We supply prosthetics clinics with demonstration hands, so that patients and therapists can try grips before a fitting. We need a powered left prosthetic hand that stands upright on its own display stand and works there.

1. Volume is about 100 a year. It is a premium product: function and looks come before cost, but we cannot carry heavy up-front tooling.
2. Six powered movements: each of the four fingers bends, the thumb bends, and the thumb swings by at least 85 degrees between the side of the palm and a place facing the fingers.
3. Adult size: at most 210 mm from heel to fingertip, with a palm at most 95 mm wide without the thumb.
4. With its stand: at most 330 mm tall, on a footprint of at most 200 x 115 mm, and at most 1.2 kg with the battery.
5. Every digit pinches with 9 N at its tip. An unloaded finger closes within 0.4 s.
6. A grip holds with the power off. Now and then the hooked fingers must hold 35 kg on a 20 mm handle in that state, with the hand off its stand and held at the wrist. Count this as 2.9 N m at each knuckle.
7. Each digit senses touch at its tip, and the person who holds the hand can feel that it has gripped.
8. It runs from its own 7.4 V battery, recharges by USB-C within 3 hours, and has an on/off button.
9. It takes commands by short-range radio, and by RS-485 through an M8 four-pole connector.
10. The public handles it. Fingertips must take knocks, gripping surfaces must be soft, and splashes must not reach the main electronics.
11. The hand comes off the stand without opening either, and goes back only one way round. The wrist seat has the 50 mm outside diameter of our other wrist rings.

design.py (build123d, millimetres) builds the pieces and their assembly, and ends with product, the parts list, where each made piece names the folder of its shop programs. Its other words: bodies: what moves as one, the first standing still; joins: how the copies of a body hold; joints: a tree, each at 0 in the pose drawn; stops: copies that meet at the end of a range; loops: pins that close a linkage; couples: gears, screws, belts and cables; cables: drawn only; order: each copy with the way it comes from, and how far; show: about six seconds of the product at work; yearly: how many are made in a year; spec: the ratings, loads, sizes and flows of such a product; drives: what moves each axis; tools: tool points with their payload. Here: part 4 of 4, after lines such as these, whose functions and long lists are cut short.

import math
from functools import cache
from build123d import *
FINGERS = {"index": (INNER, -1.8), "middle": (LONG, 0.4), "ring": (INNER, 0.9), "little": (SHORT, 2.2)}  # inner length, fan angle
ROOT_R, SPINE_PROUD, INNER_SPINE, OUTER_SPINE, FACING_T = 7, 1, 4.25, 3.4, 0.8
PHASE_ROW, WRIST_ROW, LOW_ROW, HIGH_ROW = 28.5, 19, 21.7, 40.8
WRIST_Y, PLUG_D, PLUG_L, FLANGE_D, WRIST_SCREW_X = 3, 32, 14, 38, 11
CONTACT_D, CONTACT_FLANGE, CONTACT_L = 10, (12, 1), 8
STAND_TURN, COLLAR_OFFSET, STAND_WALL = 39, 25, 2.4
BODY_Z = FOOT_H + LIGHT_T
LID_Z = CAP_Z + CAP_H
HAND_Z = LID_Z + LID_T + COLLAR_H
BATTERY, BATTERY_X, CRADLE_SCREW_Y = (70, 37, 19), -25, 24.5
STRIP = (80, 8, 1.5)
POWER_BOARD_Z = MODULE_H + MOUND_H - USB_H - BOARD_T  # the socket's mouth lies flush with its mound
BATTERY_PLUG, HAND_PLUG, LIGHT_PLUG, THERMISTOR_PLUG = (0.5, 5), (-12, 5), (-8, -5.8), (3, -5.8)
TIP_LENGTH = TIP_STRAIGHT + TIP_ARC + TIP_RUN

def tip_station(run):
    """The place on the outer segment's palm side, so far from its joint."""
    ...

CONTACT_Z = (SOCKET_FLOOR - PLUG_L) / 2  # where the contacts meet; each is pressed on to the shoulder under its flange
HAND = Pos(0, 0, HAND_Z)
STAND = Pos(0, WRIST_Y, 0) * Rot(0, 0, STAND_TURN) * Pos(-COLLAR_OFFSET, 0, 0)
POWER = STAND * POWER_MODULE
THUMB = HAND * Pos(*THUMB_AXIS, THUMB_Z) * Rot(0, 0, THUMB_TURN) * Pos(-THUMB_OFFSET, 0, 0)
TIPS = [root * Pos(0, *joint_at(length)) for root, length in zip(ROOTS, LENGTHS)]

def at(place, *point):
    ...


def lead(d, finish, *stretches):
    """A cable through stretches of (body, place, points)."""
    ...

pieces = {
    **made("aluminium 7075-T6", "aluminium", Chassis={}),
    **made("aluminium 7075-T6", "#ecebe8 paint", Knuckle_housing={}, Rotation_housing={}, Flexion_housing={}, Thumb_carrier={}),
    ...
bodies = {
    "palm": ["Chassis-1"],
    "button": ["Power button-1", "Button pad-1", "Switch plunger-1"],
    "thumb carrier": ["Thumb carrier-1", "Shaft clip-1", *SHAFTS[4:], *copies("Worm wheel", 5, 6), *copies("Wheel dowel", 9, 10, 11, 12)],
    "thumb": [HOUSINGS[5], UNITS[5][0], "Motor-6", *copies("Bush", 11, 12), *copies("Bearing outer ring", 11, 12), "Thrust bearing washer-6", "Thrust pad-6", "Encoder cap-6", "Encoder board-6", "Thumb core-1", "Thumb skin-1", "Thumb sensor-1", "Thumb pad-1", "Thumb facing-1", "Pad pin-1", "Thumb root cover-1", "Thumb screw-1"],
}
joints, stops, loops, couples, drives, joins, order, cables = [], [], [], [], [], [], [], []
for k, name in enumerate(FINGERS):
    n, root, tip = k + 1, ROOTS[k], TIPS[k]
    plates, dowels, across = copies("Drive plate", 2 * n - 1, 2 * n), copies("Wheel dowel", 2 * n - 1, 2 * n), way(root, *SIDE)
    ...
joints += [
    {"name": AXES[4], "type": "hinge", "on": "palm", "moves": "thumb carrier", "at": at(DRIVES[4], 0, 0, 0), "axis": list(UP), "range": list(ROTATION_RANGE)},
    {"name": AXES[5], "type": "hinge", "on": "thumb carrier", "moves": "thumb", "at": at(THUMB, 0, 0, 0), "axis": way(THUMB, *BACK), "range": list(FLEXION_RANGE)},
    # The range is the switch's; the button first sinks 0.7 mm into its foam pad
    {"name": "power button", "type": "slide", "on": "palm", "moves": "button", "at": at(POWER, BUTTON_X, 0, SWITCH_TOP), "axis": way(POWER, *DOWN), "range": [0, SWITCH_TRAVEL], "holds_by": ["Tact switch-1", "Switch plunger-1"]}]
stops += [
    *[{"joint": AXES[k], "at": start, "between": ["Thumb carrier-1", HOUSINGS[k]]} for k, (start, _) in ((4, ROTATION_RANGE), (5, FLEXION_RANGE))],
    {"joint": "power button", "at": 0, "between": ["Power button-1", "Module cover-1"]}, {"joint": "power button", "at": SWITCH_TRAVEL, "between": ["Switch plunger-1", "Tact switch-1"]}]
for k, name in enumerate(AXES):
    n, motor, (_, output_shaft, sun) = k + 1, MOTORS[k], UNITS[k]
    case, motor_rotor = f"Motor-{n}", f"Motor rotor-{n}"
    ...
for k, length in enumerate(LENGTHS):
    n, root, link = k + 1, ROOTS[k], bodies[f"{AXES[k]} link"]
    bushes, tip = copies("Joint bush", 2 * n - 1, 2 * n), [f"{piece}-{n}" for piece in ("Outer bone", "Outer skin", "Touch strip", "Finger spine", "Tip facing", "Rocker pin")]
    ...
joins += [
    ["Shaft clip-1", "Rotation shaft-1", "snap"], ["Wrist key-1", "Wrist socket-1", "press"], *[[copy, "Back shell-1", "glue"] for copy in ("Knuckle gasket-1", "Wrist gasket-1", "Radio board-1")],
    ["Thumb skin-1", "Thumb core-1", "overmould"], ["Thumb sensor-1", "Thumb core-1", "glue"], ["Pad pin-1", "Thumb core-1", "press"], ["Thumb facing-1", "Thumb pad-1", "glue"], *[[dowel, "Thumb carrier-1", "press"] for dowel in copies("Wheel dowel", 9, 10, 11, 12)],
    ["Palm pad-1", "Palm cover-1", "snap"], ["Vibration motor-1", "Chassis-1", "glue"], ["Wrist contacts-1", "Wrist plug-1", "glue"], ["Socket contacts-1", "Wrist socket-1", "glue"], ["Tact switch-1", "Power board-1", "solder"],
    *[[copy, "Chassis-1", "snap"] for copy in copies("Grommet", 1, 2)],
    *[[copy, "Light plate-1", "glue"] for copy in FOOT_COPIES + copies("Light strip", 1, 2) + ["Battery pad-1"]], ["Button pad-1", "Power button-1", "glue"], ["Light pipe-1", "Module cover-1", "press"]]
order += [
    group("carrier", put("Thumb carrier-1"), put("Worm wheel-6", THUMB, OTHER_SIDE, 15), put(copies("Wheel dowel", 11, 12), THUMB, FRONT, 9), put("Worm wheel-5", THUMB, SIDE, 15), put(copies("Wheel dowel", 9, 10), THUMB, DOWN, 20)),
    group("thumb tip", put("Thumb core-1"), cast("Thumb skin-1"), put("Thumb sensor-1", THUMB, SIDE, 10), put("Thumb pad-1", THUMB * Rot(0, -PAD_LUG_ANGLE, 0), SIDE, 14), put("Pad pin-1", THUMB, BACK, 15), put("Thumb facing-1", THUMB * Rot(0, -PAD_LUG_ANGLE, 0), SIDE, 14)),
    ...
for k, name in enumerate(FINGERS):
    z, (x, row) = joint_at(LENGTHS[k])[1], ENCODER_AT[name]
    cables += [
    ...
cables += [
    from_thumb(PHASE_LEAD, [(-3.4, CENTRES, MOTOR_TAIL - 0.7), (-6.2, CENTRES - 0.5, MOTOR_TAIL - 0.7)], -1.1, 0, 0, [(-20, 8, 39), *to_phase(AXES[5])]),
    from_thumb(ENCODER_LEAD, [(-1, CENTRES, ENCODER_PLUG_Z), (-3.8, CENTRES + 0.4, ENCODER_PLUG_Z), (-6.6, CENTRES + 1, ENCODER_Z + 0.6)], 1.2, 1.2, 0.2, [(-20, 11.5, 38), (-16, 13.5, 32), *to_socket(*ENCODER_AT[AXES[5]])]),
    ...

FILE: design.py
for side, finish in ((1, "red rubber"), (-1, "black rubber")):
    to_plug = lambda plug, depth: ("palm", POWER, (plug[0] + side, plug[1], depth), (plug[0] + side, plug[1], POWER_BOARD_Z - 1))
    strip_end, strip_top = STRIP[0] / 2 - 2 + side, BODY_Z + STRIP[2]
    cables += [
        lead(1.5, finish, ("palm", HAND, (1.6 * side, WRIST_Y, CONTACT_Z + CONTACT_L), (1.6 * side, WRIST_Y, 2), (1.6 * side, 5.6, 10), (1.6 * side, 5.6, WRIST_ROW - 3))),
        lead(1.5, finish, ("palm", STAND, (COLLAR_OFFSET - 1.5 - side, 0, HAND_Z + CONTACT_Z - CONTACT_L), (COLLAR_OFFSET - 3 - side, 1, LID_Z - 18), (14 - side, 14, 43)), to_plug(HAND_PLUG, -17)),
        lead(1.5, finish, ("palm", STAND, (BATTERY_X + BATTERY[0] / 2, side, BODY_Z + 8), (20 - side, 2 + side, BODY_Z + 9), (20 - side, 12, 29 - side), (3 - side, 21, 38)), to_plug(BATTERY_PLUG, -15)),
        lead(0.8, "white rubber", ("palm", STAND, (BATTERY_X + BATTERY[0] / 2, side, BODY_Z + 11), (16 - side, 2 + side, BODY_Z + 12), (14 - side, 14, 29 + side), (-side, 24, 31)), to_plug(THERMISTOR_PLUG, -15)),
        lead(1, finish, ("palm", STAND, (strip_end, 38, strip_top), (34 + side, 33, 14), (16 + side, 28, 22 + side)), to_plug(LIGHT_PLUG, -15)),
        lead(1, finish, ("palm", STAND, (strip_end, 35.5, strip_top), (42 + side, 22, BODY_Z + 3), (42 + side, -22, BODY_Z + 3), (strip_end, -35.5, strip_top)))]

GRIP = {name: angle for name, angle in zip(FINGERS, (72, 76, 72, 64))}
OPEN = {name: 0 for name in FINGERS}

product = {
    "name": "Six-motor prosthetic hand on a display stand",
    "yearly": 100,
    "pieces": pieces,
    "bodies": bodies,
    "joins": joins,
    "joints": joints,
    "stops": stops,
    "loops": loops,
    "couples": couples,
    "drives": drives,
    "tools": [{"on": f"Finger spine-{k + 1}", "at": at(tip * tip_station(TIP_LENGTH), 0, -SPINE_PROUD, 0), "payload_kg": 0.9} for k, tip in enumerate(TIPS)] + [{"on": "Thumb pad-1", "at": at(THUMB, -13.4, 0, 44), "payload_kg": 0.9}],
    "cables": cables,
    "order": order,
    "show": [
        {"move": GRIP, "seconds": 1}, {"move": OPEN, "seconds": 0.8},
        {"move": {"thumb rotation": 72, "thumb flexion": -20}, "seconds": 0.9}, {"move": {"index": 53, "middle": 61, "thumb flexion": 0}, "seconds": 1},
        {"move": {**OPEN, "thumb rotation": 0, "thumb flexion": -45}, "seconds": 1}, {"move": {**GRIP, "index": 0, "thumb flexion": 8}, "seconds": 0.9}, {"move": {**OPEN, "thumb flexion": 0}, "seconds": 0.8}],
    # 510 g of hand, and an estimated 550 g of stand and battery
    # Hooked fingers carry 35 kg on a 20 mm handle with the motors off: 2.9 N m at each knuckle is 445 N on the thrust bearing and about 900 MPa at the root of a hardened tooth that bears it alone (620 in a grip)
    "spec": {"grams": 1060, "volts": 7.4, "loads": [{"joint": name, "newton_metres": 2.9} for name in FINGERS]},
}
